**Background**
A public training agency equips its colleges with arc welding cells, and buys by tender under a framework of 400 a year. Each cell needs a floor-standing six-axis robot arm that carries a welding torch and also does light handling. College technicians will maintain the arms for years.

**Goals**
- Payload 5 kg, with its centre up to 100 mm beyond the tool face and 60 mm off the last axis.
- Reach 866 mm from the base's vertical axis to the wrist centre.
- Blind sector behind the base no more than 30°. Wrist bend at least 100° either way.
- At least 180°/s on the three main axes and 340°/s on the three wrist axes.
- Return to a taught point within 0.1 mm.
- Drive parts that wear can be changed with hand tools while the base stays bolted down.

**Constraints**
- Mass 58 kg. No wider than 350 mm at the shoulder, to stand between fixture posts.
- Spatter and grinding dust: no drive part or cable may lie exposed.
- Safety to ISO 10218-1, with positive stops on the three main axes. No link may drop when power fails.
- Existing floor plates: four M14 threads on a 194 mm square, and two 10 mm pins, at 72 mm ahead and 104 mm left of the centre, and diagonally opposite.
- Existing torch brackets: a 56 mm spigot, four M5 screws on a 68 mm circle in two opposite pairs, 26° apart within a pair, and a 5 mm and a 4 mm pin midway in the pairs.
- Existing control cabinets: six 200 V servo outputs, 24 V brake outputs, and two cables for MIL-DTL-26482 sockets 24-31 (power) and 20-27 (signals).
- The maker is a machine builder working in small batches. It has no permanent moulds or dies for this arm, and assembles by hand with a hoist.

# The design

J1 to J6 are the axes from base to tool. Link masses below are estimates until the first arm is weighed.

**1. What the torch asks of each axis**

The reach is split into 100 mm from J1 forward to J2, 370 mm of lower arm, and a forearm 388 mm long and offset by 80 mm: 100 + 370 + √(388² + 80²) = 866 mm. The tool face lies 95 mm beyond the wrist centre.

The worst static case is the arm stretched out level:

- J2: (14 kg × 0.15 m + 6 × 0.37 + 5 × 0.62 + 2.3 × 0.80 + payload 5 × 0.97) × 9.81 = 138 N m.
- J3: (6 × 0.03 + 5 × 0.25 + 2.3 × 0.43 + 5 × 0.60) × 9.81 = 53 N m.
- J4 and J5: the payload's 49 N at 0.204 m, plus about 1 N m for the wrist, make 11 N m.
- J6: 49 N × 0.06 m = 2.9 N m.

J1 carries no weight in torque, but must swing about 12 kg m².

**2. Reducers without play**

A planetary gearbox with 3 arc minutes of play would move the wrist 0.76 mm at 866 mm. That rules it out against 0.1 mm. All six axes get strain wave reducers, each with a crossed roller bearing. Belts sit only on the motor side, where the reducer divides their stretch by 50 or more.

| Axis | Motor | Ratio in the reducer | Rated / peak, N m | Needed, N m |
|---|---|---|---|---|
| J1 | 400 W | 121, after a 26:36 belt | 114 / 340 | acceleration only |
| J2 | 400 W | 161, direct | 153 / 372 | 138 |
| J3 | 400 W | 100, after a 26:36 belt | 87 / 204 | 53 |
| J4 | 150 W | 81 | 15 / 45 | 11 |
| J5 | 80 W | 80 | 15 / 45 | 11 |
| J6 | 80 W | 50 | 7 / 23 | 2.9 |

J2 is the tightest: (1.27 − 0.2 N m seal drag) × 161 × 0.9 = 155 N m, taken as 153. J1's peak gives 340 / 12 = 28 rad/s², so 200°/s takes about 0.12 s. J4 has the larger motor because seal drag takes 0.25 N m, all that an 80 W motor gives.

**3. A shoulder narrower than its motor wants**

A J2 motor outboard of its reducer would add about 100 mm and bring the shoulder to about 410 mm. The motor therefore lies on the axis inside the lower arm's drum, and the shoulder measures 313 mm over both covers. The price is access, since the motor comes out only after hub and reducer, with the arm slung.

This reducer runs in oil. A shaft seal keeps the oil from the motor, and two grooves behind the seal let any leakage weep out.

**4. Cables through the middle, motors beside it**

A J1 motor on the axis would block the sheltered way up. It stands in a box behind the pedestal and drives a hollow reducer by belt. The harness is 25.4 × 10.2 mm, 27.4 mm corner to corner, and passes a 30 mm plastic tube in that reducer. It then climbs the right cheek and passes hollow trunnions at J2 and J3. Four leads go on through J4.

At each of J1 to J4 the cables have a slack loop, held at both ends, so they twist along a length and don't bend at one point.

A J6 motor in the wrist would need leads across J5, whose reducer has no bore. Both wrist motors sit in the forearm. J6 is driven by a belt, a cross shaft on the J5 axis and a pair of mitre gears. Shims set 0.05 mm of backlash there: 0.05 / 11 / 50 × 60 mm = 0.005 mm at the payload's offset. The J6 motor must turn with J5 to keep the tool still.

**5. Forks that are held on both sides**

J2, J3 and J5 have the reducer on one side and a ball bearing on the other. The reducer's bearing fixes the joint, and the ball bearing floats in its seat. The J2 and J3 hubs have 0.15 mm of play in their cheeks, and are tightened once the opposite bearing has found its line.

On every axis but J5 a round pilot centres the output joint and one diamond pin clocks it. A round pin would fight the pilot. Screw friction carries the torque. J5 is the tightest: 6 M4 × 4.5 kN × 0.15 × 13.5 mm = 55 N m against 45 peak, with two round dowels besides. Those dowels share the centring with J5's own pilot, so that fit is to be tested on the first arm. If it binds, the pilot bore in the wrist housing must be opened.

**6. Stops without a wide blind sector**

A fixed dog behind J1 would stop the turret at about 163° each way, leaving 34° blind. The dog instead swings 9° either way in a curved slot, which moves the stops to 172° and lets the controller use 170°. Its urethane buffer takes ordinary knocks. A runaway bends the dog, which is then changed. Even bent it must stop the arm, ½ × 12 × 3.49² = 73 J, with the spin of motor and reducer and the motor's push on top, which is to be tested; a thicker dog would cost some swing.

J2 and J3 meet urethane bumpers, and J5 rubber ones. J4 and J6 have only the controller's limits. Every motor has a brake.

**7. Hollow links at 400 a year**

Die casting is out without dies. A milled billet can't hold closed cable ducts, and a weldment needs many pieces and moves as it cools. The links are sand cast in aluminium A356 with cores. This asks for draft, about 3 mm of stock on finished faces, and 3 mm between links where a face stays as cast.

The base is cast iron, about half again as stiff as aluminium for the same walls. That stiffness costs mass, too much for the brief, so thicker aluminium walls must take over.

**8. The smaller families**

- Domed covers: A356, sand cast, with 3.5 to 4 mm walls.
- Flat covers: 5052 sheet, 2 mm, laser-cut. The belt cover is 3 mm and the bent turret hood 1.5 mm.
- Motor plates: S235, laser-cut and tapped, slotted to tension the belts.
- Pulleys and the J2 and J3 hubs: turned 6061-T6. Pulley teeth are milled and hard anodised.
- Trunnions, J4 shaft, bevel cartridge and tool flange: turned C45.
- Cable tubes and liners: turned acetal. The harness tray is printed in PA12.
- Bought: motors, reducers, bearings, seals, belts, mitre gears, connectors, clamps and bumpers.

**Order of assembly**

1. Fit J1's reducer, motor and belt in the base, then the connector plate with the harness, and close the bottom.
2. Fit the stop dog and its guide, then the turret, cable tube and clamp bridge.
3. Set the lower arm between the cheeks. Add J2's motor, reducer and hub from the left and the trunnion from the right.
4. Set the elbow housing in the fork and build J3 the same way, then J4.
5. Bolt on the root plate and forearm, turning J4 half round for the second pair of screws.
6. Add the wrist housing, J5 reducer, bevel cartridge, J6 reducer and tool flange, then both wrist motors.
7. Strap the harness, join its couplings, tension the belts and close the covers. Zero J1 to J3 on 4 mm pins, and J4 to J6 on marks. J5's is a notch in the tip of the forearm's right cheek, which the wrist pointer meets; without it J5 could come back a whole motor turn out, 360° / 80 = 4.5°.

**Service**

- The wrist belts lie under the forearm's side covers, and J3's under a flat cover. Each brake holds only through its belt, so the tool comes off and the forearm is slung first.
- J4's belt surrounds the wrist leads and their tube. To change it, the leads are parted at the elbow's rear cover, and forearm, root plate and tube come off.
- The encoder back-up cell is changed under the box lid with the cabinet locked off. With the controller on, hands would be near 200 V and an arm that can move. A second lead from the battery board, with its own diode there, therefore ends in a socket near the cell holder. A spare cell plugged in there keeps the turn counts meanwhile; it comes with the arm, in a holder with its own plug. A cell left to run flat costs a new zeroing.

**Check against the brief**

- Payload: met for the drives' torque on J3 to J6, by the table above. J2 isn't shown yet: its 153 N m for 138 depends on the mass estimates, and on a motor that must shed its heat inside a closed drum. Before release the links must be weighed and that motor's temperature measured under this load. The castings and the reducers' bearings under full load are to be tested.
- Reach: met, 866 mm.
- Blind sector: met, 20° of the 30° allowed.
- Wrist bend: met, 120° either way for 100°.
- Speed: met, for 180°/s on J1 to J3 and 340 on J4 to J6. J1 and J2 reach 200°/s, J3 260, J4 and J5 380, J6 510, with no motor above 6,000 rpm.
- Return within 0.1 mm: to be tested.
- Service on the floor plate: missed. J1's belt is reached only from below, so the base must be unbolted. The base needs a covered opening for changing the belt, and cable guard and saddle need fastenings that come undone through it, since their screws now sit underneath; the opening's size has to be worked out, and may make the base taller and heavier.
- Mass: missed. The estimate is 62 kg against 58, and the iron base is the first place to look. It must be cast in A356: with walls half as thick again it weighs 1.5 × 2.7 / 7.2 = 0.56 as much. The base now holds 14.9 kg of iron, so that saves 14.9 × 0.44 = 6.6 kg where 4 are needed; its mass, belt opening included, is to be checked once it is redrawn.
- Shoulder width: met, 313 mm against 350.
- Enclosure: met in layout, since all drives lie inside castings and covers and no cable runs outside between the rear sockets and the wrist. Sealing against dust is to be tested.
- ISO 10218-1: to be tested. Brakes are fitted, and J1 to J3 have positive stops both ways. That no link drops when power fails isn't shown until the brakes' holding torque is confirmed with the motors' supplier; J2's must hold 138 / 161 = 0.86 N m.
- Floor plate, torch brackets and cabinet: met, with bolt holes on the 194 mm square and pin holes at 72 and 104 mm, a 56 mm spigot with M5 threads and pin holes on 68 mm, and sockets 24-31 and 20-27.
- Harness life in twist: to be tested. J1's loop is the hardest worked.

**Not yet in the model that follows**

- A thicker dog, if the test asks for one: holds up release.
- A wider pilot bore for J5 in the wrist housing, if the fit binds: holds up release.
- Belt opening, with the new fastenings behind it, and aluminium base: hold up release too, since they share one pattern.

design.py (build123d, millimetres) builds the pieces and their assembly, and ends with product, the parts list, where each made piece names the folder of its shop programs. Its other words: bodies: what moves as one, the first standing still; joins: how the copies of a body hold; joints: a tree, each at 0 in the pose drawn; flexible: thin and springy; stops: copies that meet at the end of a range; couples: gears, screws, belts and cables; followers: pushed along until they touch; cables: drawn only; order: each copy with the way it comes from, and how far; show: about six seconds of the product at work; stands: false if it is held, hung or bolted down; mounted: what a wall, door or bench holds; pushed: stays until it is moved on; yearly: how many are made in a year; spec: the ratings, loads, sizes and flows of such a product; drives: what moves each axis; tools: tool points with their payload. Part 1 of 5:

FILE: design.py
"""Six-axis welding and handling arm: 5 kg payload, 866 mm reach, all drives and cables enclosed."""

import math
from dataclasses import dataclass, replace
from functools import cache

from build123d import *


# ---- Axes. x is the robot's front, y its left; each link is drawn about its own joint.
J2_X, J2_Z = 100, 335
ARM_LENGTH, ELBOW_OFFSET, FOREARM_LENGTH, FLANGE_FACE = 370, 80, 388, 95
LEAN, RISE, DIP = 39, 42.6, 65
UP, DOWN, FRONT, REAR, LEFT, RIGHT = (Vector(v) for v in ((0, 0, 1), (0, 0, -1), (1, 0, 0), (-1, 0, 0), (0, 1, 0), (0, -1, 0)))

# ---- Shop sizes
STOCK, DRAFT, LEAD_IN = 3, 1.2, 0.5
PLAY = 0.04  # comes off the diameter of a spigot
HUB_PLAY = 0.15  # lets the hubs of J2 and J3 line up with the bearing in the other cheek before they are screwed tight
GRIP, SLIP, FLOAT = 0.02, 0.02, 1  # a support bearing is tight on its shaft and floats in its seat: the reducer's own bearing fixes the joint
RUN_GAP = 3  # between two links, where one of the faces stays as cast
SHELL, SHEET, BELT_COVER_THICK = 3.5, 2, 3  # walls of cast covers and flat covers; the belt cover must not give onto its pulley
PITCH = {3: 0.5, 4: 0.7, 5: 0.8, 6: 1, 8: 1.25, 12: 1.75, 14: 2}
TAP_DRILL = {3: 2.5, 4: 3.3, 5: 4.2, 6: 5, 8: 6.8, 12: 10.2}
CLEARANCE = {3: 3.4, 4: 4.5, 5: 5.5, 6: 6.6}
HEAD = {3: 5.5, 4: 7, 5: 8.5, 6: 10, 12: 18, 14: 21}  # ISO 4762
KEY = {3: 2.5, 4: 3, 5: 4, 6: 5, 12: 10, 14: 12}
SINK = {3: 6, 4: 8, 5: 10, 6: 11}
DOWEL_LENGTH = {3: 8, 4: 10, 5: 10}
PIN_LAND, PIN_PLAY, PIN_SHORT, PIN_RELIEF = {3: 1, 4: 1.2, 5: 1.5}, 0.05, 0.5, 30  # a diamond pin's head: its lands, how far it is under its hole in size and depth, the angle of its flanks

# ---- Stops, 2.5 degrees past the controller's limits, and the holes that a pin joins at each main axis's zero
J2_BACK_STOP, J3_FOLD_STOP, J3_BACK_STOP = -92.5, -72.5, 192.5
DOG_X, DOG_D, DOG_FOOT, DOG_TOP, DOG_SWING, DOG_PLAY = -128, 12, (16, 4), 146, 9, 0.2  # J1's dog swings in a slot about the axis
GUIDE_R, GUIDE_HALF_ANGLE, GUIDE_THICK, GUIDE_SUNK, BUFFER = (117.5, 138.5), 25.5, 10, 6.5, (22, 11.5)
DISC_HOLE_R = 125  # of the holes in the turret's disc, through which a key reaches the guide's screws
ZERO_PIN, J1_ZERO, J2_ZERO, J3_ZERO = 4, (-112, 62), (30, 90), (46, 74)  # J1 ahead, lower arm upright, forearm square to it

# ---- Base
FOOT, FOOT_THICK, ANCHOR_SQUARE, ANCHOR_HOLE = 234, 19, 194, 16
ANCHOR_SPOT, ANCHOR_WASHER, SPRING_WASHER = 0.6, (15, 28, 2.5), (14.2, 21.1, 3)
DATUM, DATUM_HALF = 121, 52  # from J1 to the three milled pads, which are pushed against the cell's stops
BASE_PIN, BASE_PIN_AT = 10, (72, 104)  # two reamed holes below, for a round and a diamond pin in the floor plate
PEDESTAL_R, PEDESTAL_TOP, PEDESTAL_BORE = 117, 127, 218
BOX_REAR, BOX_HALF, BOX_TOP = -264, 72, 124
LID_REAR, LID_TOP, LID_STEP, LID_FRONT_R = -251, 156, 137, 141
HORN_X, HORN_Y, HORN_DROP, WASHER_M4 = -149, 38, 2, (4.3, 9, 0.8)  # the lid's front corners lie below its top
J1_SEAT, J1_MOTOR_X, J1_LEDGE, J1_PULLEY_Z = 46, -180, 31, 18
BOTTOM_RECESS, BOTTOM_R, BOTTOM_HALF, BOTTOM_REAR = 5, 108, 45, -250
PANEL_THICK, PANEL_Z = 3, (18, 133)
SOCKET_Y, SOCKET_Z = 28, 47
LID_OPENING, WINDOW = (-236, -146, -55, 52, 8), (-56, 56, 24, 111.5, 4)  # cored, under the lid and behind the connector plate
BOARD, BOARD_Z, BOARD_HOLES, STANDOFF = (100, 30, 1.6), 91, (92, 22), 10  # 5.5 or more clear of the cored window
EARTH_BAR, EARTH_BAR_AT, BAR_SCREWS, BAR_PITCH, BAR_WAYS = (76, 8, 9), (-6, 70.5), 68, 6, 10
CELL, CELL_HOLDER, CELL_AT, CELL_FLOOR, CELL_SCREWS, CELL_SINK = (14.5, 50.5), (58, 17, 17), (-199, 57), 7, 30, 5.2  # size AA, on the deck under the lid
SPARE_SOCKET, SPARE_SOCKET_AT = (11, 9, 7), (-246.5, 30)  # on the deck too, for a spare cell's plug

# ---- Turret
SKIRT_R, SKIRT_Z, DISC_R, DISC_Z, DISC_TOP = 115, 128, 137, 149, 172
CHEEK_IN, CHEEK_OUT, CHEEK_WALL = 95, 117, 5.5
DRUM_R, RIGHT_RING, LEFT_RING, LEFT_RING_R = 84, (-90, -123), (95, 126), 91
PLINTH_FRONT, PLINTH_REAR, PLINTH_KNEE, PLINTH_TOP, PLINTH_SLOPE = 96, -74, 196, 214, 35
TURRET_FLOOR = 100
BRIDGE_Z, BRIDGE_THICK, BRIDGE_FOOT, BRIDGE_SEAT, BRIDGE_SEAT_AT = 206, 3, (-34, 56), (34, 32), (-37, 47)  # the J1 loop's clamp hangs from it
EYE_X, EYE_Y, EYE_Z = -16, 108, 375
DOME_HEIGHT, DOME_SCREW_R, DOME_SEAT = 39, 74, 15
HUB_THICK, LOW_DOME_HEIGHT, LOW_DOME_SEAT = 10, 15, 6

# ---- Lower arm, z along it
ARM_SIDE, ARM_REAR, ARM_FRONT, FORK_HALF, WEB_TOP, ELBOW_R = 85, -50, (60, 54), 60, 212, 80
DRUM_ENDS = (RIGHT_RING[0] + RUN_GAP, LEFT_RING[0] - RUN_GAP)
PLATE_X, PLATE_Z = (-45, 51), (95, 228)
BUMPER_D, BUMPER_HIGH = 16, 14
FRONT_BUMPERS = [Vector(63, -71, 80), Vector(56, -71, 276)]  # for J2 and J3
REAR_BUMPERS = [Vector(-53, 77, 135), Vector(-56, 71, 270)]  # likewise
STRAP_AT, RIBBON_STRAP_AT = Vector(3, -70, 124), Vector(0, -73, 319)  # where the harness is held
J2_SEAT, J2_FLANGE_THICK = 72, 10
J3_MOTOR, J3_MOTOR_SEAT, J3_HUB_SEAT, J3_HUB_BORE, J3_PULLEY_Y = (3, 147.5), 54, 68, 114, 71.5

# ---- Elbow housing, x along the forearm
ELBOW_FACE, BODY_HALF, POUCH_HALF, BODY_X, POUCH_Z, BODY_ROUND, BODY_PAD = FORK_HALF - RUN_GAP, 52, 47, (-75, 90), -117, 18, 135
NECK_R, NECK_END, CAP_X, CAP_Z, PAD_Y, PLUG_X = 50, 154, 68, -41, -53, 120
J3_SEAT, J4_SEAT, J4_MOTOR_Z, J4_BEARING_X = 22, 98, -83.5, 135
BELT_WALL, J3_FLOOR = (61.5, 66.5), (6, 10.5)  # cast walls that keep the harness from the J4 belt and from the J3 unit's input

# ---- Forearm, about the J4 axis
ROOT_X, ROOT_THICK, ROOT_SIZE, ROOT_CORNER = 155, 10, (96, 102), 10
FORE_SIDE, FORE_HALF, TIP_R, LEFT_TIP_R, TIP_FACE, FORE_FORK, WEDGE = 49, 51, 44, 40, 30, 40, 50
COVER_RIM, COVER_HEIGHT, COVER_REAR, LEFT_RIM = 4, 18, 176, 10
J5_MOTOR_X, J6_MOTOR_X, FORE_MOTOR_SEAT, FORE_PULLEY_Y, J5_SEAT, J5_BEARING_Y = 277, 217, 45, 52, 40, 33

# ---- Wrist, x along J6
WRIST_FACE, BARREL_R, COLLAR_R, NOSE_R, NOSE_END = 29.5, 38.5, 42.5, 38.5, 72
FLANGE_D, FLANGE_BACK, FLANGE_RIM, SPIGOT_D, RECESS_D = 80, 73, 90, 56, 28
J5_OUTPUT, J5_WALL, WRIST_BORE, J6_SEAT = 22, 6, 36, 52
MITRE_TEETH, MITRE_MODULE, MITRE_FACE, MITRE_BACK, MITRE_SHIM = 22, 1, 4.5, 20, (8, 14, 0.5)


# ---- Bought units, by their catalogue sizes
@dataclass(frozen=True)
class Motor:
    side: float
    ears: float  # thickness of the flange
    pcd: float
    screw: int
    screws: int
    spigot: float
    shaft: float
    shaft_length: float
    lengths: tuple  # from the flange to the ends of stator, brake and encoder
    plate: float
    plugs: tuple  # from the flange to the power plug and the encoder plug
    plug: float


@dataclass(frozen=True)
class Reducer:
    d: float
    ring: float  # thickness of the bolted ring
    pcd: float
    screw: int
    screws: int
    body: float
    length: float  # from the ring's back to the output face
    out_d: float
    out_pcd: float
    out_screw: int
    out_screws: int
    shaft: float
    bore: float
    shaft_ends: tuple
    dowel: int  # in the output face
    dowel_pcd: float
    dowel_angles: tuple


@dataclass(frozen=True)
class Pulley:
    d: float
    groove: tuple  # depth, root radius, tip radius, and the span between the tips' centres
    width: float
    flange_d: float
    belt_width: float
    belt_thick: float
    teeth: int = 36
    flange: float = 1.7


@dataclass(frozen=True)
class Socket:
    body: float
    barrel: float
    flange: float
    screws: float


@dataclass(frozen=True)
class Strap:
    """A rubber-lined nylon clamp for cables; floor: what lies under them."""
    window: tuple
    floor: float
    screws: float
    ears: float = 4


BIG = Motor(60, 7, 70, 5, 4, 50, 14, 30, (62, 94, 114), 5, (40, 104), 13)
SMALL = Motor(40, 6, 46, 4, 2, 30, 8, 17, (42, 64, 80), 4, (28, 72), 9)
MEDIUM = replace(SMALL, lengths=(66, 88, 104), plugs=(52, 96))
J1 = Reducer(142, 24, 132, 5, 12, 110, 44, 110, 100, 5, 8, 45, 36, (-28, 43), 5, 100, (22.5,))
J2 = Reducer(142, 24, 132, 5, 12, 110, 44, 110, 100, 5, 16, 25, 14, (-6, 38), 5, 100, (11.25,))
J3 = Reducer(110, 22, 102, 4, 12, 85, 38, 85, 77, 4, 16, 38, 29, (-9, 62), 4, 77, (11.25,))
J4 = Reducer(80, 18, 74, 3, 8, 60, 32, 60, 54, 3, 8, 25, 19, (-23, 30), 3, 54, (22.5,))
J5 = Reducer(79, 8, 71, 4, 6, 63, 26, 38, 27, 4, 6, 8, 0, (-14, 16), 4, 27, (0, 180))
J6 = Reducer(68, 8, 58, 4, 4, 48, 27, 32, 20, 4, 6, 8, 0, (-42, 16), 3, 25, (30,))
HTD5, HTD3 = Pulley(56.2, (2.2, 1.6, 0.48, 4.2), 12.5, 62, 9, 1.9), Pulley(33.6, (1.28, 0.91, 0.3, 2.46), 9, 37, 6, 1.4, flange=1.5)
HTD5_MOTOR = replace(HTD5, d=40.2, flange_d=46, teeth=26)
HTD3_SPAN = 9.5  # over the flanges of a belt's two pulleys, which lie on opposite sides of it
POWER_SOCKET, ENCODER_SOCKET = Socket(36.8, 38.1, 42.9, 34.9), Socket(30.4, 31.8, 36.5, 29.4)  # MIL-DTL-26482 shells 24 and 20
TRUNK, RIBBON, LANE = (25.4, 10.2), (28.4, 5.2), 4.6  # the harness in two layers and in one, and from one cable to the next in that one
LARGE_COUPLING, COUPLING, ENCODER_COUPLING = (14, 10, 28), (8.4, 10, 28), (6, 9, 20)  # mated in-line plugs of three families, which don't fit each other
TRUNK_STRAP, RIBBON_STRAP = Strap(TRUNK, 0, 39), Strap(RIBBON, 3.4, 42)
BEARINGS = {"6816": (80, 100, 10), "6813": (65, 85, 10), "6811": (55, 72, 9), "688": (8, 16, 5)}
TRUNNION_SPIGOT, TRUNNION_BORE, TRUNNION_PCD, TRUNNION_LENGTH = 54, 44, 66, 18
CARTRIDGE_PCD, CARTRIDGE_Y = 45, (22, 45)
J2_HUB_SPIGOT, J2_HUB_PCD, J3_HUB_D, J3_HUB_PCD = 148, 162, 138, 127
BIG_SLOTS, SMALL_SLOTS = (25, 39), (14, 27.5)  # where the motor plates are screwed down


# ---- Drawing aids
def stand(at, way=UP):
    """The place at a point, with z along way."""
    return Plane(at, x_dir=LEFT if abs(way.X) > 0.9 else (FRONT - way * way.X), z_dir=way).location


def circle_of(at, way, pcd, count, start=0):
    return [(stand(at, way) * Rot(0, 0, start + 360 * k / count) * Pos(pcd / 2, 0)).position for k in range(count)]


def corners_of(at, way, u, v):
    return [(stand(at, way) * Pos(a * u, b * v)).position for a, b in ((1, 1), (-1, 1), (-1, -1), (1, -1))]


def moved(points, way, by):
    return [Vector(p) + way * by for p in points]


def polar(r, angle):
    return r * math.cos(math.radians(angle)), r * math.sin(math.radians(angle))


def contour(circles, grow=0):
    """The face inside a string drawn anticlockwise round circles (x, y, r); a negative r is a hollow."""
    circles = [(x, y, r + grow) for x, y, r in circles]
    following = circles[1:] + circles[:1]
    headings = [math.atan2(b[1] - a[1], b[0] - a[0]) + math.asin((a[2] - b[2]) / math.dist(a[:2], b[:2])) for a, b in zip(circles, following)]
    touch = lambda c, t: Vector(c[0] + c[2] * math.sin(t), c[1] - c[2] * math.cos(t))
    edges = []
    for k, (here, there) in enumerate(zip(circles, following)):
        come, go = headings[k - 1], headings[k]
        if here[2]:
            turn = (go - come) % math.tau if here[2] > 0 else -((come - go) % math.tau)
            edges.append(Edge.make_three_point_arc(touch(here, come), touch(here, come + turn / 2), touch(here, go)))
        edges.append(Edge.make_line(touch(here, go), touch(there, go)))
    return Face(Wire(edges))


def rounded(points):
    """The face inside an anticlockwise polygon whose corners (x, y, r) are rounded."""
    circles = []
    for before, here, after in zip(points[-1:] + points[:-1], points, points[1:] + points[:1]):
        r, corner = (here[2] if len(here) > 2 else 0), Vector(here[:2])
        a, b = (Vector(before[:2]) - corner).normalized(), (Vector(after[:2]) - corner).normalized()
        centre = corner + (a + b) * (r / abs(a.cross(b).Z)) if r else corner
        circles.append((centre.X, centre.Y, r if b.cross(a).Z > 0 else -r))
    return contour(circles)


def oblong(x0, x1, y0, y1, r=0):
    return rounded([(x0, y0, r), (x1, y0, r), (x1, y1, r), (x0, y1, r)])


def disc(r, x=0, y=0):
    return Pos(x, y) * Face(Wire.make_circle(r))


def mirrored(half):
    """Circles or corners below the x axis, followed by their images above it."""
    return half + [(c[0], -c[1], *c[2:]) for c in reversed(half) if c[1]]


def prism(face, axis, start, end, taper=0, ends=(0, 0)):
    """A face drawn in (y, z), (x, z) or (x, y), run along x, y or z; ends: the edge radius at start and at end."""
    plane, way = {"x": (Plane.YZ, FRONT), "y": (Plane.XZ, LEFT), "z": (Plane.XY, UP)}[axis]
    placed, run = Pos(way * start) * (plane * face), way * (end - start)
    if placed.normal_at().dot(run) < 0:
        placed = -placed
    solid = Solid.extrude_taper(placed, run, taper) if taper else Solid.extrude(placed, run)
    for radius, k in zip(ends, (0, -1)):
        if radius:
            solid = solid.fillet(radius, solid.faces().sort_by(Axis((0, 0, 0), run))[k].edges())
    return solid.solid()


def spun(points, at=(0, 0, 0), way=UP, angle=360):
    """A solid of revolution from corners (r, z, edge radius)."""
    return stand(at, way) * Solid.revolve(Plane.XZ * rounded(points), angle, Axis.Z)


def rod(d, at, way, length):
    return stand(at, way) * Solid.make_cylinder(d / 2, length)


def chamfered(points):
    """A lathe profile of corners (r, z, chamfer), as plain points."""
    out = []
    for before, here, after in zip(points[-1:] + points[:-1], points, points[1:] + points[:1]):
        size, corner = (here[2] if len(here) > 2 else 0), Vector(here[:2])
        out += [corner + (Vector(p[:2]) - corner).normalized() * size for p in (before, after)] if size else [corner]
    return [(round(p.X, 4), round(p.Y, 4)) for p in out]


def section(points):
    """The half section that a lathe profile revolves."""
    return Plane.XZ * rounded(chamfered(points))


# ---- Machined features. Each lies on a finished face at "at"; "way" points out of the metal.
@dataclass
class Seat:
    """A round bore, recess or spot face; cored: the hole that is there before; island: a spigot left standing in it."""
    at: tuple
    way: Vector
    d: float
    depth: float = 0
    cored: float = 0
    above: float = STOCK + 1
    fit: bool = False
    island: float = 0

    def shapes(self):
        r, inner = self.d / 2, self.island / 2
        mouth = [(r, -LEAD_IN), (r + LEAD_IN, 0), (r, 0)] if self.fit else []
        top = [(r, self.above), (inner, self.above)] if self.above or not self.fit else [(inner, 0)]
        return [spun([(inner, -self.depth), (r, -self.depth), *mouth, *top], self.at, self.way)]


@dataclass
class Pocket:
    """A rectangular pocket or flat with round corners; free: nothing stands beside it, so a face mill cuts it."""
    at: tuple
    way: Vector
    size: tuple
    r: float = 0
    depth: float = 0
    above: float = STOCK + 1
    free: bool = False

    def shapes(self):
        w, h = self.size
        return [stand(self.at, self.way) * prism(oblong(-w / 2, w / 2, -h / 2, h / 2, self.r), "z", -self.depth, self.above)]


@dataclass
class Curved:
    """A slot with round ends, on an arc about z through "at"; swing: degrees to either side."""
    at: tuple
    way: Vector
    width: float
    swing: float
    depth: float

    def shapes(self):
        middle = Vector(self.at)
        arc = Edge.make_three_point_arc(*[middle.rotate(Axis.Z, a) for a in (-self.swing, 0, self.swing)])
        return [Solid.extrude(Face(arc.offset_2d(self.width / 2)), -self.way * self.depth)]


@dataclass
class Flank:
    """A flat that the side of an end mill cuts, down from the middle of its edge at "at"; out: the way that it looks."""
    at: tuple
    way: Vector
    out: Vector
    length: float
    depth: float

    def shapes(self):
        place = Plane(self.at, x_dir=self.out, z_dir=self.way).location
        return [place * prism(oblong(0, STOCK + 2, -self.length / 2, self.length / 2), "z", -self.depth, STOCK + 1)]


@dataclass
class Drilled:
    """Drilled holes, or reamed ones for dowels; sink: (diameter, depth) of a counterbore."""
    points: list
    way: Vector
    d: float
    depth: float
    sink: tuple = ()
    ream: bool = False
    above: float = 1

    def shapes(self):
        r = self.d / 2
        bottom = [(0, -self.depth - 1 - 0.36 * r), (r - 0.1, -self.depth - 1), (r - 0.1, -self.depth)] if self.ream else [(0, -self.depth - 0.36 * r)]
        mouth = [(r, -self.sink[1]), (self.sink[0] / 2, -self.sink[1]), (self.sink[0] / 2, self.above)] if self.sink else [(r, self.above)]
        return [spun([*bottom, (r, -self.depth), *mouth, (0, self.above)], p, self.way) for p in self.points]


@dataclass
class Tapped:
    """Metric coarse threads; spare: how many pitches deeper they are drilled than tapped."""
    points: list
    way: Vector
    m: int
    depth: float
    above: float = 1
    spare: float = 3

    @property
    def drilled(self):
        return self.depth + self.spare * PITCH[self.m]

    def shapes(self):
        r, core = self.m / 2, TAP_DRILL[self.m] / 2
        outline = [(0, -self.drilled - 0.36 * core), (core, -self.drilled), (core, -self.depth), (r, -self.depth), (r, self.above), (0, self.above)]
        return [spun(outline, p, self.way) for p in self.points]


def screw_holes(points, way, m, thick, sunk=0):
    return Drilled(points, way, CLEARANCE[m], thick + 0.5, (SINK[m], sunk) if sunk else ())


def output_dowels(unit, at, way):
    return [p for angle in unit.dowel_angles for p in circle_of(at, way, unit.dowel_pcd, 1, angle)]


def dowel_holes(unit, at, way, depth=0):
    """Reamed from the side "way" into the piece that lies on a reducer's output."""
    return Drilled(output_dowels(unit, at, way), way, unit.dowel, depth or DOWEL_LENGTH[unit.dowel] / 2 + 0.5, ream=True)


def machine(features):
    """Cuts the features from the part being built."""
    add([shape for feature in features for shape in feature.shapes()], mode=Mode.SUBTRACT)


# ================================================================ Base
ANCHORS = corners_of((0, 0, FOOT_THICK), UP, ANCHOR_SQUARE / 2, ANCHOR_SQUARE / 2)
LID_SCREWS = [Vector(x, y, BOX_TOP) for x in (-243, -156) for y in (-64, 64)]
EARTH_SCREW = Vector(-200, -61.5, BOX_TOP)  # under the lid, on a face that stays bare
CELL_HOLDER_SCREWS = [Vector(*CELL_AT, BOX_TOP) + way * CELL_SCREWS / 2 for way in (REAR, FRONT)]
SITE_EARTH = Vector(BOX_REAR, -58, 8.5)  # for the cell's own protective conductor
GUIDE_SCREWS = [Vector(*polar(DISC_HOLE_R, 180 + a), BOX_TOP) for a in (-22, -16.5, 16.5, 22)]
PANEL_SCREWS = [Vector(BOX_REAR, y, z) for y in (-63, 63) for z in (26, 66, 106)]
BOTTOM_SCREWS = [Vector(*polar(103, a), BOTTOM_RECESS) for a in (45, 135, 225, 315)] + [Vector(-232, y, BOTTOM_RECESS) for y in (-39.5, 39.5)]
J1_RING_SCREWS = circle_of((0, 0, J1_SEAT), UP, J1.pcd, J1.screws)
J1_PLATE_SCREWS = corners_of((J1_MOTOR_X, 0, J1_LEDGE), UP, *BIG_SLOTS)


@cache
def base_skin():
    with BuildPart() as base:
        half, top = FOOT / 2, PEDESTAL_TOP + STOCK
        add(prism(oblong(-half, half, -half, half, 12), "z", -STOCK, FOOT_THICK, DRAFT, (0, 2)))
        pad = DATUM + STOCK
        for outline in (oblong(-DATUM_HALF, DATUM_HALF, -pad, pad, 3), oblong(0, pad, -DATUM_HALF, DATUM_HALF, 3)):  # datum pads
            add(prism(outline, "z", -STOCK, FOOT_THICK - 0.5, DRAFT))
        add(spun([(0, 0), (PEDESTAL_R + 3.5, 0), (PEDESTAL_R + 3.5, FOOT_THICK - 1), (PEDESTAL_R + 1, FOOT_THICK + 3, 8), (PEDESTAL_R - 1, top), (0, top)]))
        add(prism(oblong(BOX_REAR - STOCK - 1, -122, -BOX_HALF - 2, BOX_HALF + 2, 4), "z", -STOCK, BOX_TOP + STOCK, 0.9))
        add(prism(oblong(-130, -70, -BOX_HALF + 1, BOX_HALF - 1), "z", -STOCK, BOX_TOP + STOCK, 0.9))
        add(prism(oblong(BOX_REAR - STOCK - 1.5, -100, -BOX_HALF - 3.5, BOX_HALF + 3.5, 5), "z", -STOCK, PANEL_Z[0], DRAFT, (0, 1.2)))
    return base.part


@cache
def base_room():
    """The bowl for the J1 unit, the belt tunnel under its deck, and the box"""
    with BuildPart() as room:
        bowl, deck, top = PEDESTAL_BORE / 2, J1_SEAT - 12, PEDESTAL_TOP + STOCK
        add(spun([(0, -STOCK), (97, -STOCK), (97, 20, 4), (bowl, 26, 4), (bowl, deck + 4, 4), (84, deck + 4, 4), (80, deck, 4), (50, deck), (50, J1_SEAT + 8),
                  (79, J1_SEAT + 8, 2), (82, deck + 10, 3), (bowl, deck + 10, 5), (bowl, 108, 4), (bowl - STOCK, 112), (bowl - STOCK, top), (0, top)]))
        with BuildPart(mode=Mode.PRIVATE) as box:
            add(prism(oblong(BOX_REAR + 10, -122, -BOX_HALF + 6, BOX_HALF - 6, 6), "z", 12, BOX_TOP - 15, ends=(4, 4)))
            add(prism(oblong(J1_MOTOR_X - 33, J1_MOTOR_X + 33, -47, 47, 5), "z", 0, J1_LEDGE + STOCK), mode=Mode.SUBTRACT)  # ledges for the motor plate
        add(box.part)
        add(prism(oblong(-240, -80, -34, 34, 10), "z", -STOCK, deck + 2))
        add(prism(oblong(*LID_OPENING), "z", BOX_TOP - 20, BOX_TOP + STOCK))
        add(prism(oblong(*WINDOW), "x", BOX_REAR - STOCK - 1, BOX_REAR + 18))
    return room.part


DECK_DRAINS = Drilled(circle_of((0, 0, J1_SEAT - 2), UP, 176, 4, 45), UP, 6.6, 7)
BASE_WORK = [
    Pocket((-74, 0, 0), DOWN, (400, 250), free=True),
    Seat((0, 0, 0), DOWN, 2 * BOTTOM_R + 1, BOTTOM_RECESS, cored=190, above=1),
    Pocket(((BOTTOM_REAR - 80) / 2, 0, 0), DOWN, (-BOTTOM_REAR - 79, 2 * BOTTOM_HALF + 1), 10, BOTTOM_RECESS, above=1),
    *[Flank(out * DATUM, DOWN, out, 2 * DATUM_HALF + 6, FOOT_THICK + 1) for out in (RIGHT, FRONT, LEFT)],
    Drilled([Vector(*BASE_PIN_AT) * side for side in (1, -1)], DOWN, BASE_PIN, 12, ream=True),  # they also locate the base while J1's seat is bored
    Tapped(BOTTOM_SCREWS, DOWN, 4, 9),
    Drilled(moved(ANCHORS, DOWN, FOOT_THICK), DOWN, ANCHOR_HOLE, FOOT_THICK + 1),
    Seat((0, 0, PEDESTAL_TOP), UP, 2 * PEDESTAL_R + 6, cored=206),
    Pocket((-190, 0, BOX_TOP), UP, (170, 170), 10, above=STOCK + 4),
    Seat((0, 0, BOX_TOP), UP, 310, island=2 * PEDESTAL_R - 1, above=STOCK + 4),
    Seat((0, 0, PEDESTAL_TOP), UP, PEDESTAL_BORE, 18, cored=PEDESTAL_BORE - 2 * STOCK, above=0),
    Seat((0, 0, J1_SEAT + 5), UP, 168, cored=98),
    Seat((0, 0, J1_SEAT + 5), UP, J1.d, 5, cored=98, above=0, fit=True),
    Seat((0, 0, J1_SEAT), UP, 106, 13, cored=98, above=0),
    Pocket((J1_MOTOR_X, 0, J1_LEDGE), UP, (68, 98), 10),
    Tapped(GUIDE_SCREWS, UP, 6, 10),
    Drilled([Vector(*J1_ZERO, BOX_TOP)], UP, ZERO_PIN, 8, ream=True),
    Tapped(J1_RING_SCREWS, UP, J1.screw, 14),
    Tapped(J1_PLATE_SCREWS, UP, 5, 9),
    Tapped([*LID_SCREWS, EARTH_SCREW], UP, 4, 10),
    Tapped(CELL_HOLDER_SCREWS, UP, 3, 7),
    *[Seat(p + DOWN * ANCHOR_SPOT, UP, 30, above=2) for p in ANCHORS],
    Pocket((BOX_REAR, 0, 62), REAR, (160, 140), above=STOCK + 2, free=True),
    Tapped(PANEL_SCREWS, REAR, 4, 9),
    Tapped([SITE_EARTH], REAR, 5, 9),
]


def make_base():
    with BuildPart() as base:
        add(base_skin())
        add(base_room(), mode=Mode.SUBTRACT)
        machine([DECK_DRAINS, *BASE_WORK])
    return base.part


def lid_outline(rear, inset):
    """Square behind, and hollow in front where the turret's disc turns."""
    side = BOX_HALF - inset
    plan = oblong(rear + inset, -100, -side, side, 3) - disc(LID_FRONT_R + inset)
    return plan.face().fillet_2d(2.5, plan.vertices().sort_by(Axis.X)[-2:])


def horn_steps(grow):
    """What is taken off the lid's two front corners."""
    half = 25
    return [prism(oblong(HORN_X - grow, -90, y - half - grow, y + half + grow, 3 + grow), "z", LID_TOP - HORN_DROP - grow, LID_TOP + 1, -3) for y in (-HORN_Y - half, HORN_Y + half)]


@cache
def box_lid_skin():
    with BuildPart() as lid:
        add(prism(lid_outline(LID_REAR, 0), "z", BOX_TOP - 2, LID_TOP, DRAFT, (0, 1.5)))
        add(prism(oblong(BOX_REAR + 0.5, LID_REAR + 8, -BOX_HALF + 0.5, BOX_HALF - 0.5, 3), "z", BOX_TOP - 2, LID_STEP, DRAFT, (0, 1.5)))
        add(horn_steps(0), mode=Mode.SUBTRACT)
    return lid.part


@cache
def box_lid_room():
    with BuildPart() as room:
        add(prism(lid_outline(LID_REAR, SHELL + 0.5), "z", BOX_TOP - 2, LID_TOP - SHELL, 1.5))
        add(prism(oblong(BOX_REAR + 4.5, LID_REAR + 8, -55, 55, 2), "z", BOX_TOP - 2, LID_STEP - SHELL, 1.5))
        add(horn_steps(SHELL), mode=Mode.SUBTRACT)
        for p in LID_SCREWS:
            add(prism(oblong(-6, 6 if p.X > -200 else 5.5, -6.5, 6.5, 4).moved(Pos(p.X, p.Y * 1.02)), "z", LID_TOP, BOX_TOP - 3, 1.5), mode=Mode.SUBTRACT)
    return room.part


BOX_LID_WORK = [
    Pocket((-192, 0, BOX_TOP), DOWN, (160, 160), free=True),
    screw_holes(LID_SCREWS, DOWN, 4, LID_TOP - BOX_TOP),
    *[Seat((p.X, p.Y, LID_TOP - 0.5), UP, 10, above=2) for p in LID_SCREWS],
]


def make_box_lid():
    with BuildPart() as lid:
        add(box_lid_skin())
        add(box_lid_room(), mode=Mode.SUBTRACT)
        machine(BOX_LID_WORK)
    return lid.part


# ================================================================ Turret
J1_OUTPUT = J1_SEAT + J1.length
J1_OUT_SCREWS = circle_of((0, 0, J1_OUTPUT), UP, J1.out_pcd, J1.out_screws)
J1_TUBE_SCREWS = circle_of((0, 0, TURRET_FLOOR), UP, 48, 2, 90)
BRIDGE_SCREWS = [Vector(BRIDGE_FOOT[0], side * BRIDGE_FOOT[1], BRIDGE_Z) for side in (-1, 1)]
BRIDGE_SEATS = [Pocket((BRIDGE_SEAT_AT[0], side * BRIDGE_SEAT_AT[1], PLINTH_TOP), UP, BRIDGE_SEAT, 8, PLINTH_TOP - BRIDGE_Z, above=0) for side in (-1, 1)]
TURRET_EARTH = Vector(-47, -48, BRIDGE_Z)  # beside the bridge's foot
SHAFT_ANGLE, BRACKET_FEET = 249, [(51, -51), (51, 51)]  # the trunk's way from J2 down the right cheek, and its bracket there
BRACKET_AT = stand((J2_X, RIGHT_RING[1], J2_Z), RIGHT) * Rot(0, 0, SHAFT_ANGLE)
BRACKET_SCREWS = [(BRACKET_AT * Pos(p)).position for p in BRACKET_FEET]
STOP_SCREWS = [Vector(124.5, y, DISC_Z - 1) for y in (-17, 17)]
EYES = [Vector(EYE_X, y, EYE_Z) for y in (-EYE_Y, EYE_Y)]
HOOD_TOP_SCREWS = [Vector(-60, y, PLINTH_TOP) for y in (-50, 50)]
HOOD_FRONT_SCREWS = [Vector(PLINTH_FRONT, y, 186) for y in (-25, 25)]
DOME_SCREWS = circle_of((J2_X, RIGHT_RING[1], J2_Z), RIGHT, 2 * DOME_SCREW_R, 4, 45)
J2_HUB_SCREWS = circle_of((J2_X, LEFT_RING[1], J2_Z), LEFT, J2_HUB_PCD, 8, 22.5)
PLINTH_BROW = PLINTH_FRONT - (PLINTH_TOP - PLINTH_KNEE) / math.tan(math.radians(PLINTH_SLOPE))
CHEEK_FOOT = (90, 98)  # how far the right and the left cheek reach forward on the disc
CHEEK = [(-27, 158, 0), (12, EYE_Z - 2, 0), (-20, EYE_Z - 8, 6)]
REAR_RIB, TRANSPORT_PAD, TRANSPORT_FACE = (-38, -10, 262, 319), (-64, -30, 183, 234), CHEEK_OUT + 2
FORWARD_STOP, FORWARD_STOP_END = [(88, 192), (112, 194, 3), (131, 215.5, 2), (108, 231.5, 2), (88, 215)], -60
CABLE_SHAFT = [(-18, 178, 6), (86, 178, 6), (122, 244, 8), (122, 272, 5), (38, 272, 8), (12, 296, 8), (12, 346, 6), (-18, 346, 6)]


@cache
def turret_cheek(foot, ring):
    """A cheek on the right, with its eye boss, its rear ribs and the pad for a transport bracket."""
    with BuildPart() as cheek:
        add(prism(contour([CHEEK[0], (foot, 158, 0), (J2_X, J2_Z, ring - 2), *CHEEK[1:]]), "y", -CHEEK_IN, -CHEEK_OUT, 3))
        facet = Plane((foot - 24, -CHEEK_OUT, 158), z_dir=Vector(33, 22, 0).cross(Vector(60, 0, 66)))
        add(facet * Solid.make_box(400, 400, 60, Plane((-200, -200, 0))), mode=Mode.SUBTRACT)
        fillet([e for e in cheek.edges() if e.center().X > 40 and e.center().Y < -CHEEK_IN - 5 and 160 < e.center().Z < 300], 3)
        add(spun([(0, 0), (13, 0, 11), (13, 56), (0, 56)], (EYE_X, -EYE_Y - 0.5, EYE_Z + STOCK - 56)))
        add(prism(oblong(*REAR_RIB, 3), "y", -CHEEK_IN, -CHEEK_OUT + 1, 3))
        add(prism(rounded([(-52, 228), (-20, 228), (-20, 268), (-45, 268, 3)]), "y", -CHEEK_IN, -CHEEK_OUT + 7, 3))
        add(prism(oblong(*TRANSPORT_PAD, 3), "y", -CHEEK_IN, -TRANSPORT_FACE, 3))
        add(prism(oblong(-56, -20, 165, 230), "y", -CHEEK_IN, -CHEEK_OUT + 12, 3))
    return cheek.part


@cache
def turret_skin():
    with BuildPart() as turret:
        hub, lip = J1_OUTPUT - 6, PEDESTAL_BORE / 2 - 1
        add(spun([(0, hub), (62, hub, 3), (lip - 4, 106, 6), (lip + 2.5, 113, 4), (lip + 2.5, SKIRT_Z - STOCK), (SKIRT_R, SKIRT_Z - STOCK + 0.5), (SKIRT_R, DISC_Z - 1, 2),
                  (DISC_R, DISC_Z + 0.5, 2), (DISC_R, DISC_TOP - 1.5, 13), (100, DISC_TOP + 1), (0, DISC_TOP + 1)]))
        plinth = [(PLINTH_REAR, 160), (PLINTH_FRONT - 1.5, 160), (PLINTH_FRONT - 1.5, PLINTH_KNEE - 1, 5), (PLINTH_BROW - 6, PLINTH_TOP + STOCK, 4), (PLINTH_REAR, PLINTH_TOP + STOCK, 8)]
        add(prism(rounded(plinth), "y", -CHEEK_IN, CHEEK_IN))
        for p in HOOD_FRONT_SCREWS:
            add(prism(oblong(p.Y - 7, p.Y + 7, 165, p.Z + 6, 4), "x", PLINTH_FRONT - 5, PLINTH_FRONT))
        add(prism(contour([(p.X, p.Y, 10.5) for p in STOP_SCREWS]), "z", STOP_SCREWS[0].Z, DISC_Z + 6))  # pad for the two black screws
        add(turret_cheek(CHEEK_FOOT[0], DRUM_R))
        add(turret_cheek(CHEEK_FOOT[1], LEFT_RING_R).mirror(Plane.XZ))
        add(prism(disc(DRUM_R + 0.4, J2_X, J2_Z), "y", RIGHT_RING[0], RIGHT_RING[1] - STOCK, DRAFT))
        add(prism(disc(LEFT_RING_R + 0.4, J2_X, J2_Z), "y", LEFT_RING[0], LEFT_RING[1] + STOCK, DRAFT))
        add(prism(rounded([(100, 420), (137, 408), (137, 431, 3), (100, 427)]), "y", 112, LEFT_RING[1] - 2, 3))  # lug for the zeroing pin
        add(prism(rounded(FORWARD_STOP), "y", -CHEEK_IN - 2, FORWARD_STOP_END))  # J2's forward stop
        bumper = REAR_BUMPERS[0] + REAR * BUMPER_HIGH
        corbel = rounded([(0, -7), (0, 20), (-52, 20), (-52, 14), (-12, -7, 6)])  # its backward stop, square to the bumper there
        add(Pos(J2_X, 0, J2_Z) * Rot(0, J2_BACK_STOP, 0) * Pos(bumper) * prism(corbel, "z", -11, 11))
    return turret.part


@cache
def turret_room():
    """The bowl over the J1 unit, the plinth, and the shafts in the cheeks"""
    with BuildPart() as room:
        floor = TURRET_FLOOR + 2
        add(spun([(0, J1_OUTPUT - 6), (52, J1_OUTPUT - 6), (52, J1_OUTPUT - 2), (14, J1_OUTPUT - 2), (14, floor), (58, floor), (60, floor - 8, 3), (64, floor - 8, 3), (99, 112, 6), (103, 118, 4), (103, 132, 6), (108, 140, 4), (108, DISC_TOP - 8, 5), (0, DISC_TOP - 8)]))
        add(prism(rounded([(PLINTH_REAR + 7, 150), (PLINTH_FRONT - 9, 150), (PLINTH_FRONT - 9, PLINTH_KNEE - 5, 5), (PLINTH_BROW - 6, PLINTH_TOP - 7, 5), (PLINTH_REAR + 7, PLINTH_TOP - 7, 5)]), "y", -64, 64, ends=(4, 4)))
        add(prism(rounded([(PLINTH_REAR + 7, 178, 4), (PLINTH_FRONT - 9, 178, 4), (PLINTH_FRONT - 9, PLINTH_KNEE - 5, 5), (PLINTH_BROW - 6, PLINTH_TOP - 5, 5), (PLINTH_REAR + 7, PLINTH_TOP - 5, 5)]), "y", -CHEEK_IN + 7, CHEEK_IN - 7))
        for side in (-1, 1):  # pads for the bridge and the hood's screws
            add(Pos(0, side * BRIDGE_SEAT_AT[1]) * prism(oblong(PLINTH_REAR, -16, -19, 19, 8), "z", BRIDGE_Z - 7, PLINTH_TOP), mode=Mode.SUBTRACT)
        add(rod(118, (0, 0, 190), UP, PLINTH_TOP + STOCK - 190))
        inner, outer = CHEEK_IN + CHEEK_WALL, CHEEK_OUT - CHEEK_WALL
        shaft = prism(rounded(CABLE_SHAFT), "y", inner, outer)
        add(shaft - rod(2 * LEFT_RING_R, (J2_X, 0, J2_Z), LEFT, 200))
        add(shaft.mirror(Plane.XZ))
        add(prism(oblong(-8, 62, 178.5, PLINTH_TOP - 5.5, 5), "y", -inner - 2, inner + 2))
        add(prism((oblong(56, 102, 240, 294) & disc(DRUM_R - 5, J2_X, J2_Z) - disc(58, J2_X, J2_Z)).face(), "y", -inner - 1, RIGHT_RING[1] - STOCK))  # from the shaft into the cover
        add(spun([(0, -1), (44, -1), (44, 16.5), (66, 16.5, 3), (66, 36), (0, 36)], (J2_X, RIGHT_RING[0], J2_Z), RIGHT))
        add(rod(J2_HUB_SPIGOT - 2 * STOCK, (J2_X, LEFT_RING[0] - 1, J2_Z), LEFT, 35))
    return room.part


REAR_DISC_HOLES = Drilled([Vector(*polar(DISC_HOLE_R, a), DISC_Z) for a in (162, 210)], DOWN, 6.6, 24, above=2)  # to screw it down on the mill
FRONT_DISC_HOLES = Drilled(STOP_SCREWS, DOWN, 6.6, 26)
WEB_HOLES = Drilled([Vector(J2_X + x, RIGHT_RING[0] - 16.5, J2_Z + z) for x, z in (polar(59, a) for a in (0, 50, 100, 150, 200, 310))], RIGHT, TAP_DRILL[6], 17.5)  # likewise, then tapped and plugged
TURRET_THREADS = [Tapped(STOP_SCREWS, DOWN, 12, 15, spare=2), Tapped(WEB_HOLES.points, RIGHT, 6, 11), Tapped(HOOD_FRONT_SCREWS, FRONT, 4, 12), *[Tapped([Vector(-55, 0, z) + way * TRANSPORT_FACE for z in (196, 226)], way, 6, 10) for way in (LEFT, RIGHT)]]
TURRET_WORK = [
    Seat((0, 0, J1_OUTPUT - 3), DOWN, 140, cored=24),
    Seat((0, 0, J1_OUTPUT - 3), DOWN, J1.out_d, 3, cored=24, above=0, fit=True),
    Seat((0, 0, J1_OUTPUT), DOWN, 34.1, 13, cored=24, above=0),
    Seat((0, 0, SKIRT_Z), DOWN, 2 * SKIRT_R + 28, island=PEDESTAL_BORE - 2, above=22),
    screw_holes(J1_OUT_SCREWS, DOWN, J1.out_screw, 13),
    Drilled(output_dowels(J1, (0, 0, J1_OUTPUT), UP), DOWN, J1.dowel, 6, ream=True),
    Drilled([Vector(*J1_ZERO, DISC_Z)], DOWN, ZERO_PIN, 24, ream=True, above=2),
    Tapped(moved(J1_TUBE_SCREWS, DOWN, TURRET_FLOOR - J1_OUTPUT), DOWN, 4, 14),
    Drilled([Vector(*polar(DISC_HOLE_R, s * a), DISC_Z) for a in (38, 98, 128) for s in (1, -1)], DOWN, 8.5, 24, above=2),
    Drilled([Vector(*polar(128, s * 69), DISC_Z) for s in (1, -1)], DOWN, 5, 20, above=2),
    Pocket((-4, 0, PLINTH_TOP), UP, (156, 137), 10),
    Seat((0, 0, TURRET_FLOOR), UP, 110, cored=24),
    *BRIDGE_SEATS,
    Tapped(HOOD_TOP_SCREWS, UP, 4, 9),
    Tapped([*BRIDGE_SCREWS, TURRET_EARTH], UP, 4, 9),
    *[Seat(p, UP, 30) for p in EYES],
    Tapped(EYES, UP, 8, 16),
    Seat((J2_X, RIGHT_RING[1], J2_Z), RIGHT, 2 * DRUM_R + 4, cored=128),
    Seat((J2_X, DRUM_ENDS[0] - 17, J2_Z), RIGHT, 106, cored=84),
    Seat((J2_X, DRUM_ENDS[0] - 17, J2_Z), RIGHT, BEARINGS["6816"][1] + SLIP, 15, cored=84, above=0, fit=True),
    Tapped(DOME_SCREWS, RIGHT, 5, 11),
    Tapped(BRACKET_SCREWS, RIGHT, 4, 10),
    Seat((J2_X, LEFT_RING[1], J2_Z), LEFT, 2 * LEFT_RING_R + 4, cored=138),
    Seat((J2_X, LEFT_RING[1], J2_Z), LEFT, J2_HUB_SPIGOT, 32, cored=138, above=0, fit=True),
    Tapped(J2_HUB_SCREWS, LEFT, 5, 14),
    Drilled([Vector(J2_X + J2_HUB_PCD / 2, LEFT_RING[1], J2_Z)], LEFT, 5, 7, ream=True),
    Drilled([Vector(J2_X + J2_ZERO[0], LEFT_RING[1] - 2, J2_Z + J2_ZERO[1])], LEFT, ZERO_PIN, 13, ream=True),
]


def make_turret():
    with BuildPart() as turret:
        add(turret_skin())
        add(turret_room(), mode=Mode.SUBTRACT)
        machine([REAR_DISC_HOLES, FRONT_DISC_HOLES, WEB_HOLES, *TURRET_WORK, *TURRET_THREADS])
    return turret.part


# ---- Shoulder covers, z out of the joint
DOME_HOLES = circle_of((0, 0, 0), UP, 2 * DOME_SCREW_R, 4, 45)
DOME_PLUG = Vector(72, 0, 24)
LOW_DOME_HOLES = circle_of((0, 0, 0), UP, 140, 4, 45)


@cache
def shoulder_cover_skin():
    return spun([(0, -2), (DRUM_R - 0.3, -2), (DRUM_R - 0.6, 6, 30), (DRUM_R - 8, DOME_HEIGHT - 1.5, 22), (30, DOME_HEIGHT, 300), (0, DOME_HEIGHT)])


@cache
def shoulder_cover_room():
    with BuildPart() as room:
        add(spun([(0, -2), (DRUM_R - 4.3, -2), (DRUM_R - 4.6, 5.5, 26), (DRUM_R - 11.3, DOME_HEIGHT - 5.3, 18), (30, DOME_HEIGHT - 4, 296), (0, DOME_HEIGHT - 4)]))
        boss = prism(oblong(DOME_SCREW_R - 10.5, DRUM_R + 6, -10.5, 10.5, 9), "z", DOME_HEIGHT, -3, 1.5)
        for angle in range(45, 360, 90):
            add(Rot(0, 0, angle) * boss, mode=Mode.SUBTRACT)
        add(prism(oblong(DOME_PLUG.X - 9, DRUM_R + 6, -11, 11, 5), "z", DOME_HEIGHT, 8, 2), mode=Mode.SUBTRACT)
    return room.part


SHOULDER_COVER_WORK = [
    Pocket((0, 0, 0), DOWN, (176, 176), free=True),
    screw_holes(DOME_HOLES, DOWN, 5, DOME_SEAT),
    *[Seat(p + UP * DOME_SEAT, UP, 16, above=DOME_HEIGHT - DOME_SEAT) for p in DOME_HOLES],
    Pocket((DOME_PLUG.X, 0, 27), FRONT, (16, 36), 7.5, above=14),
    Tapped([DOME_PLUG], FRONT, 4, 11),
]


def make_shoulder_cover():
    with BuildPart() as cover:
        add(shoulder_cover_skin())
        add(shoulder_cover_room(), mode=Mode.SUBTRACT)
        machine(SHOULDER_COVER_WORK)
    return cover.part


@cache
def hub_cover_skin():
    return spun([(0, -2), (LEFT_RING_R, -2), (LEFT_RING_R - 1.5, LOW_DOME_HEIGHT - 3, 10), (40, LOW_DOME_HEIGHT, 300), (0, LOW_DOME_HEIGHT)])

@cache
def hub_cover_room():
    with BuildPart() as room:
        add(spun([(0, -2), (LEFT_RING_R - 4, -2), (LEFT_RING_R - 5.2, LOW_DOME_HEIGHT - 6.8, 6), (40, LOW_DOME_HEIGHT - 4, 296), (0, LOW_DOME_HEIGHT - 4)]))
        for p in LOW_DOME_HOLES:
            add(prism(disc(8, p.X, p.Y), "z", LOW_DOME_HEIGHT, -2, 3), mode=Mode.SUBTRACT)
    return room.part


HUB_COVER_WORK = [
    Pocket((0, 0, 0), DOWN, (186, 186), free=True),
    screw_holes(LOW_DOME_HOLES, DOWN, 4, LOW_DOME_SEAT),
    *[Seat(p + UP * LOW_DOME_SEAT, UP, 9, above=LOW_DOME_HEIGHT - LOW_DOME_SEAT) for p in LOW_DOME_HOLES],
]


def make_hub_cover():
    with BuildPart() as cover:
        add(hub_cover_skin())
        add(hub_cover_room(), mode=Mode.SUBTRACT)
        machine(HUB_COVER_WORK)
    return cover.part


# ================================================================ Lower arm
ELBOW = Vector(0, 0, ARM_LENGTH)
ARM = [(0, 0, DRUM_R - 1), (ARM_FRONT[0] + 21, 66, -20), (ARM_FRONT[1] + 12, 303, -12), (0, ARM_LENGTH, ELBOW_R + 1), (ARM_REAR - 12, 299, -12), (ARM_REAR - 20, 77, -20)]
DISC_SCREWS = [Vector(x, 0, ARM_LENGTH + z) for x, z in (polar(75, a) for a in range(45, 360, 90))]
PLATE_SCREWS = [Vector(x, 0, z) for x in (PLATE_X[0] + 6, PLATE_X[1] - 6) for z in (PLATE_Z[0] + 7, PLATE_Z[1] - 6)]
BELT_COVER_SCREWS = DISC_SCREWS + PLATE_SCREWS
BELT_COVER = [(PLATE_X[0] + 4, PLATE_Z[0] + 5, 4), (PLATE_X[1] - 4, PLATE_Z[0] + 5, 4), (PLATE_X[1] + 8, 303.5, -8), (0, ARM_LENGTH, ELBOW_R), (PLATE_X[0] - 8, 299, -8)]
J2_RING_SCREWS = circle_of((0, J2_SEAT, 0), LEFT, J2.pcd, J2.screws)
J2_TRUNNION_SCREWS = circle_of((0, DRUM_ENDS[0], 0), RIGHT, TRUNNION_PCD, 6)
J3_MOTOR_AT = Vector(J3_MOTOR[0], J3_MOTOR_SEAT, J3_MOTOR[1])
J3_PLATE_SCREWS = corners_of(J3_MOTOR_AT, LEFT, *BIG_SLOTS)
J3_HUB_SCREWS = circle_of(ELBOW + LEFT * J3_HUB_SEAT, LEFT, J3_HUB_PCD, 6, 30)
ZERO_EAR = (J3_ZERO[0], ARM_LENGTH + J3_ZERO[1])
BUMPERS = [(FRONT_BUMPERS, FRONT), (REAR_BUMPERS, REAR)]
ARM_SIDE_SCREW = Vector(52.5, -ARM_SIDE + 1.5, 75)
CHEEK_PLUG = Vector(1, FORK_HALF, 266)
CHEEK_HOLES = [Vector(x, FORK_HALF, z) for x, z in ((26, 262), (18, 251), (7.5, 248), (-22, 262))]


def strap_screws(strap, at):
    return [Vector(at) + way * strap.screws / 2 for way in (REAR, FRONT)]


@cache
def lower_arm_skin():
    with BuildPart() as arm:
        add(prism(contour(ARM), "y", -ARM_SIDE + 1.5, ARM_SIDE - 1.5, ends=(7, 7)))
        with BuildPart(mode=Mode.PRIVATE) as gap:  # the fork, and the scoop that runs down the front of the web
            top = 2 * ARM_LENGTH
            scoop = [(-90, 150), (ARM_REAR - 9, 150), (ARM_REAR + 3, WEB_TOP - 2, 16), (0, WEB_TOP + 1, 200), (45, WEB_TOP - 2, 14), (ARM_FRONT[0] + 1, 92), (90, 92), (90, top), (-90, top)]
            add(prism(rounded(scoop), "y", -FORK_HALF - 1.5, FORK_HALF + 1.5))
            fillet([e for e in gap.edges() if abs(e.center().Y) > FORK_HALF and abs(e.center().X) < 62 and 100 < e.center().Z < WEB_TOP + 5], 6)
            add(prism(rounded([(-91, -FORK_HALF - 1.5), (0, -FORK_HALF), (91, -FORK_HALF - 1.5), (91, FORK_HALF + 1.5), (0, FORK_HALF), (-91, FORK_HALF + 1.5)]), "z", 0, top), mode=Mode.INTERSECT)
        add(gap.part, mode=Mode.SUBTRACT)
        right, left = DRUM_ENDS[0] - STOCK, DRUM_ENDS[1] + STOCK
        add(spun([(0, right), (DRUM_R, right), (DRUM_R, 77, 5), (LEFT_RING_R + 1, 81, 2), (LEFT_RING_R + 1, left), (0, left)], way=LEFT))
        add(Rot(0, 12, 0) * spun([(80, 80.5), (101, 82.5, 1.5), (101, left), (80, left)], way=LEFT, angle=137))  # rim that shields the J2 seam
        pad = ARM_SIDE + STOCK
        add(prism(contour(BELT_COVER), "y", 70, pad))
        add(prism(oblong(*PLATE_X, *PLATE_Z, 4), "y", -70, -pad))
        add(prism(disc(ELBOW_R, 0, ARM_LENGTH), "y", -70, -pad))
        add(prism(oblong(-41, 45, PLATE_Z[1] - 10, 312), "y", -pad + 6, -pad - 2, 30))  # cable duct
        add(prism(contour([(*ZERO_EAR, 6), (38, ARM_LENGTH + 64, 9)]), "y", -ARM_SIDE + 1, -ARM_SIDE + 13))  # ear for the zeroing pin
        add(prism(contour([(*J2_ZERO, 5), (J2_ZERO[0] - 3, J2_ZERO[1] - 8, 7)]), "y", 76, left))  # boss for J2's zeroing pin
        add([spun([(0, -14), (10, -14), (9, 0), (0, 0)], p, way) for seats, way in BUMPERS for p in seats])
    return arm.part


@cache
def lower_arm_room():
    """Drum, motor bay, cable duct on the right and belt channel on the left"""
    with BuildPart() as room:
        right, left, pad = DRUM_ENDS[0] - STOCK, DRUM_ENDS[1] + STOCK, ARM_SIDE + STOCK
        add(spun([(0, right), (24, right), (24, right + 15), (42, right + 15, 3), (46, right + 10, 3), (DRUM_R - 6, right + 10, 5), (DRUM_R - 6, J2_SEAT - 14, 4), (58, J2_SEAT - 14, 3),
                  (58, J2_SEAT + STOCK), (J2.d / 2 - STOCK, J2_SEAT + STOCK), (J2.d / 2 - STOCK, left), (0, left)], way=LEFT))
        x, z = J3_MOTOR
        bay = rounded([(ARM_REAR + 6, 50), (ARM_FRONT[0] - 6, 50), (ARM_FRONT[0] - 6, 92, 30), (39, WEB_TOP - 8, 9), (ARM_REAR + 8, WEB_TOP - 8, 11), (ARM_REAR + 6, 170, 30)])
        add(prism(bay, "y", -ARM_SIDE + 10, J3_MOTOR_SEAT - 10, ends=(4, 4)))
        add(prism(oblong(x - 33, x + 33, z - 33.5, z + 33.5, 3), "y", 0, J3_MOTOR_SEAT + 4))
        add(prism(oblong(x - 10, x + 10, z - 45, z, 3), "y", 0, J3_MOTOR_SEAT + 4))  # lets the plugs pass
        add(prism(oblong(x - 36, x + 36, z - 47, z + 47, 8), "y", J3_MOTOR_SEAT + STOCK, pad))
        for end, floor in ((72, -0.5), (40, 2.5)):  # the channel leaves stock for the hub's seat
            add(prism(oblong(x - 36, x + 36, z, ARM_LENGTH - end), "y", J3_HUB_SEAT + floor, pad))
        add(spun([(0, FORK_HALF - 1), (J3_HUB_BORE / 2 - STOCK, FORK_HALF - 1), (J3_HUB_BORE / 2 - STOCK, J3_HUB_SEAT + 2.5), (67.5, J3_HUB_SEAT + 2.5), (67.5, pad), (0, pad)], ELBOW, LEFT))
        add(prism(oblong(x - 34, x + 34, PLATE_Z[0] + 7, PLATE_Z[1] - 10, 12), "y", -pad, -FORK_HALF - 7))
        add(prism(oblong(ARM_REAR, ARM_FRONT[0], STRAP_AT.Z - 6, STRAP_AT.Z + 6), "y", STRAP_AT.Y + SHEET - 2.5, STRAP_AT.Y + 8), mode=Mode.SUBTRACT)  # bar for the harness
        add(prism(oblong(x - 34, x + 34, 180, ARM_LENGTH - 57, 4), "y", -ARM_SIDE + 4, -FORK_HALF - 7))
        add(spun([(0, FORK_HALF - 1), (44, FORK_HALF - 1), (44, 76), (59, 76), (60, FORK_HALF + 7, 2), (69, FORK_HALF + 7, 3), (69, pad + 3), (0, pad + 3)], ELBOW, RIGHT))
    return room.part


RIM_HOLES = Tapped([Vector(x, DRUM_ENDS[1], z) for x, z in (polar(96, -a) for a in (18, 48, 78, 108))], LEFT, 4, 15, above=STOCK + 1)
J3_ZERO_HOLE = Drilled([Vector(ZERO_EAR[0], -ARM_SIDE + 1, ZERO_EAR[1])], RIGHT, ZERO_PIN, 13, ream=True)
BUMPER_HOLES = [Tapped(seats, way, 6, 13) for seats, way in BUMPERS]
LOWER_ARM_WORK = [
    Pocket((0, -ARM_SIDE - SHEET, 110), RIGHT, (180, 410), free=True),
    Seat(ELBOW + RIGHT * ARM_SIDE, RIGHT, 2 * ELBOW_R + 1, cored=134, above=STOCK + 1),
    Pocket((3, -ARM_SIDE, (88 + PLATE_Z[1] + 0.5) / 2), RIGHT, (130, PLATE_Z[1] + 0.5 - 88), 10, above=SHEET + 1),
    Seat((0, DRUM_ENDS[0], 0), RIGHT, TRUNNION_SPIGOT, 13, cored=44, above=0, fit=True),
    Seat(ELBOW + LEFT * RIBBON_STRAP_AT.Y, RIGHT, 122, cored=84),
    Seat(ELBOW + LEFT * RIBBON_STRAP_AT.Y, RIGHT, BEARINGS["6816"][1] + SLIP, 14, cored=84, above=0, fit=True),
    Pocket(STRAP_AT + LEFT * SHEET, RIGHT, (54, 20), 6),
    Tapped(strap_screws(TRUNK_STRAP, STRAP_AT + LEFT * SHEET) + strap_screws(RIBBON_STRAP, RIBBON_STRAP_AT), RIGHT, 4, 8.5),
    Tapped(J2_TRUNNION_SCREWS, RIGHT, 5, 14),
    Tapped(moved(DISC_SCREWS + PLATE_SCREWS, RIGHT, ARM_SIDE), RIGHT, 4, 8),
    Tapped([Vector(x, -ARM_SIDE + 1.5, 278) for x in (-42, 49)], RIGHT, 5, 7, above=4),
    Seat(ARM_SIDE_SCREW, RIGHT, 7, above=4),
    Tapped([ARM_SIDE_SCREW], RIGHT, 3, 6),
    Seat((0, DRUM_ENDS[1], 0), LEFT, 206, cored=132),
    Pocket((3, ARM_SIDE, 275), LEFT, (190, 359), 10),
    Seat((0, DRUM_ENDS[1], 0), LEFT, J2.d, DRUM_ENDS[1] - J2_SEAT, cored=112, above=0, fit=True),
    Pocket(J3_MOTOR_AT, LEFT, (73, 97), 8, above=ARM_SIDE - J3_MOTOR_SEAT),
    Seat(ELBOW + LEFT * ARM_SIDE, LEFT, J3_HUB_D + 2, ARM_SIDE - J3_HUB_SEAT, cored=104, above=0),
    Seat(ELBOW + LEFT * J3_HUB_SEAT, LEFT, J3_HUB_BORE, 9, cored=104, above=0, fit=True),
    Tapped(J2_RING_SCREWS, LEFT, J2.screw, 13),
    Drilled([Vector(J2_ZERO[0], DRUM_ENDS[1], J2_ZERO[1])], LEFT, ZERO_PIN, 8, ream=True),
    Tapped(moved(CHEEK_HOLES, LEFT, 7.5), LEFT, 3, 9, above=2, spare=2),
    Tapped([CHEEK_PLUG + LEFT * 7.5], LEFT, 8, 10.5, above=2),
    Tapped(J3_PLATE_SCREWS, LEFT, 5, 12),
    Tapped(J3_HUB_SCREWS, LEFT, 5, 10),
    Tapped(moved(BELT_COVER_SCREWS, LEFT, ARM_SIDE), LEFT, 4, 8),
]


def make_lower_arm():
    with BuildPart() as arm:
        add(lower_arm_skin())
        add(lower_arm_room(), mode=Mode.SUBTRACT)
        machine([RIM_HOLES, J3_ZERO_HOLE, *BUMPER_HOLES, *LOWER_ARM_WORK])
    return arm.part


# ================================================================ Elbow housing
J4_AXIS = Vector(0, 0, ELBOW_OFFSET)
J3_RING_SCREWS = circle_of((0, J3_SEAT, 0), LEFT, J3.pcd, J3.screws)
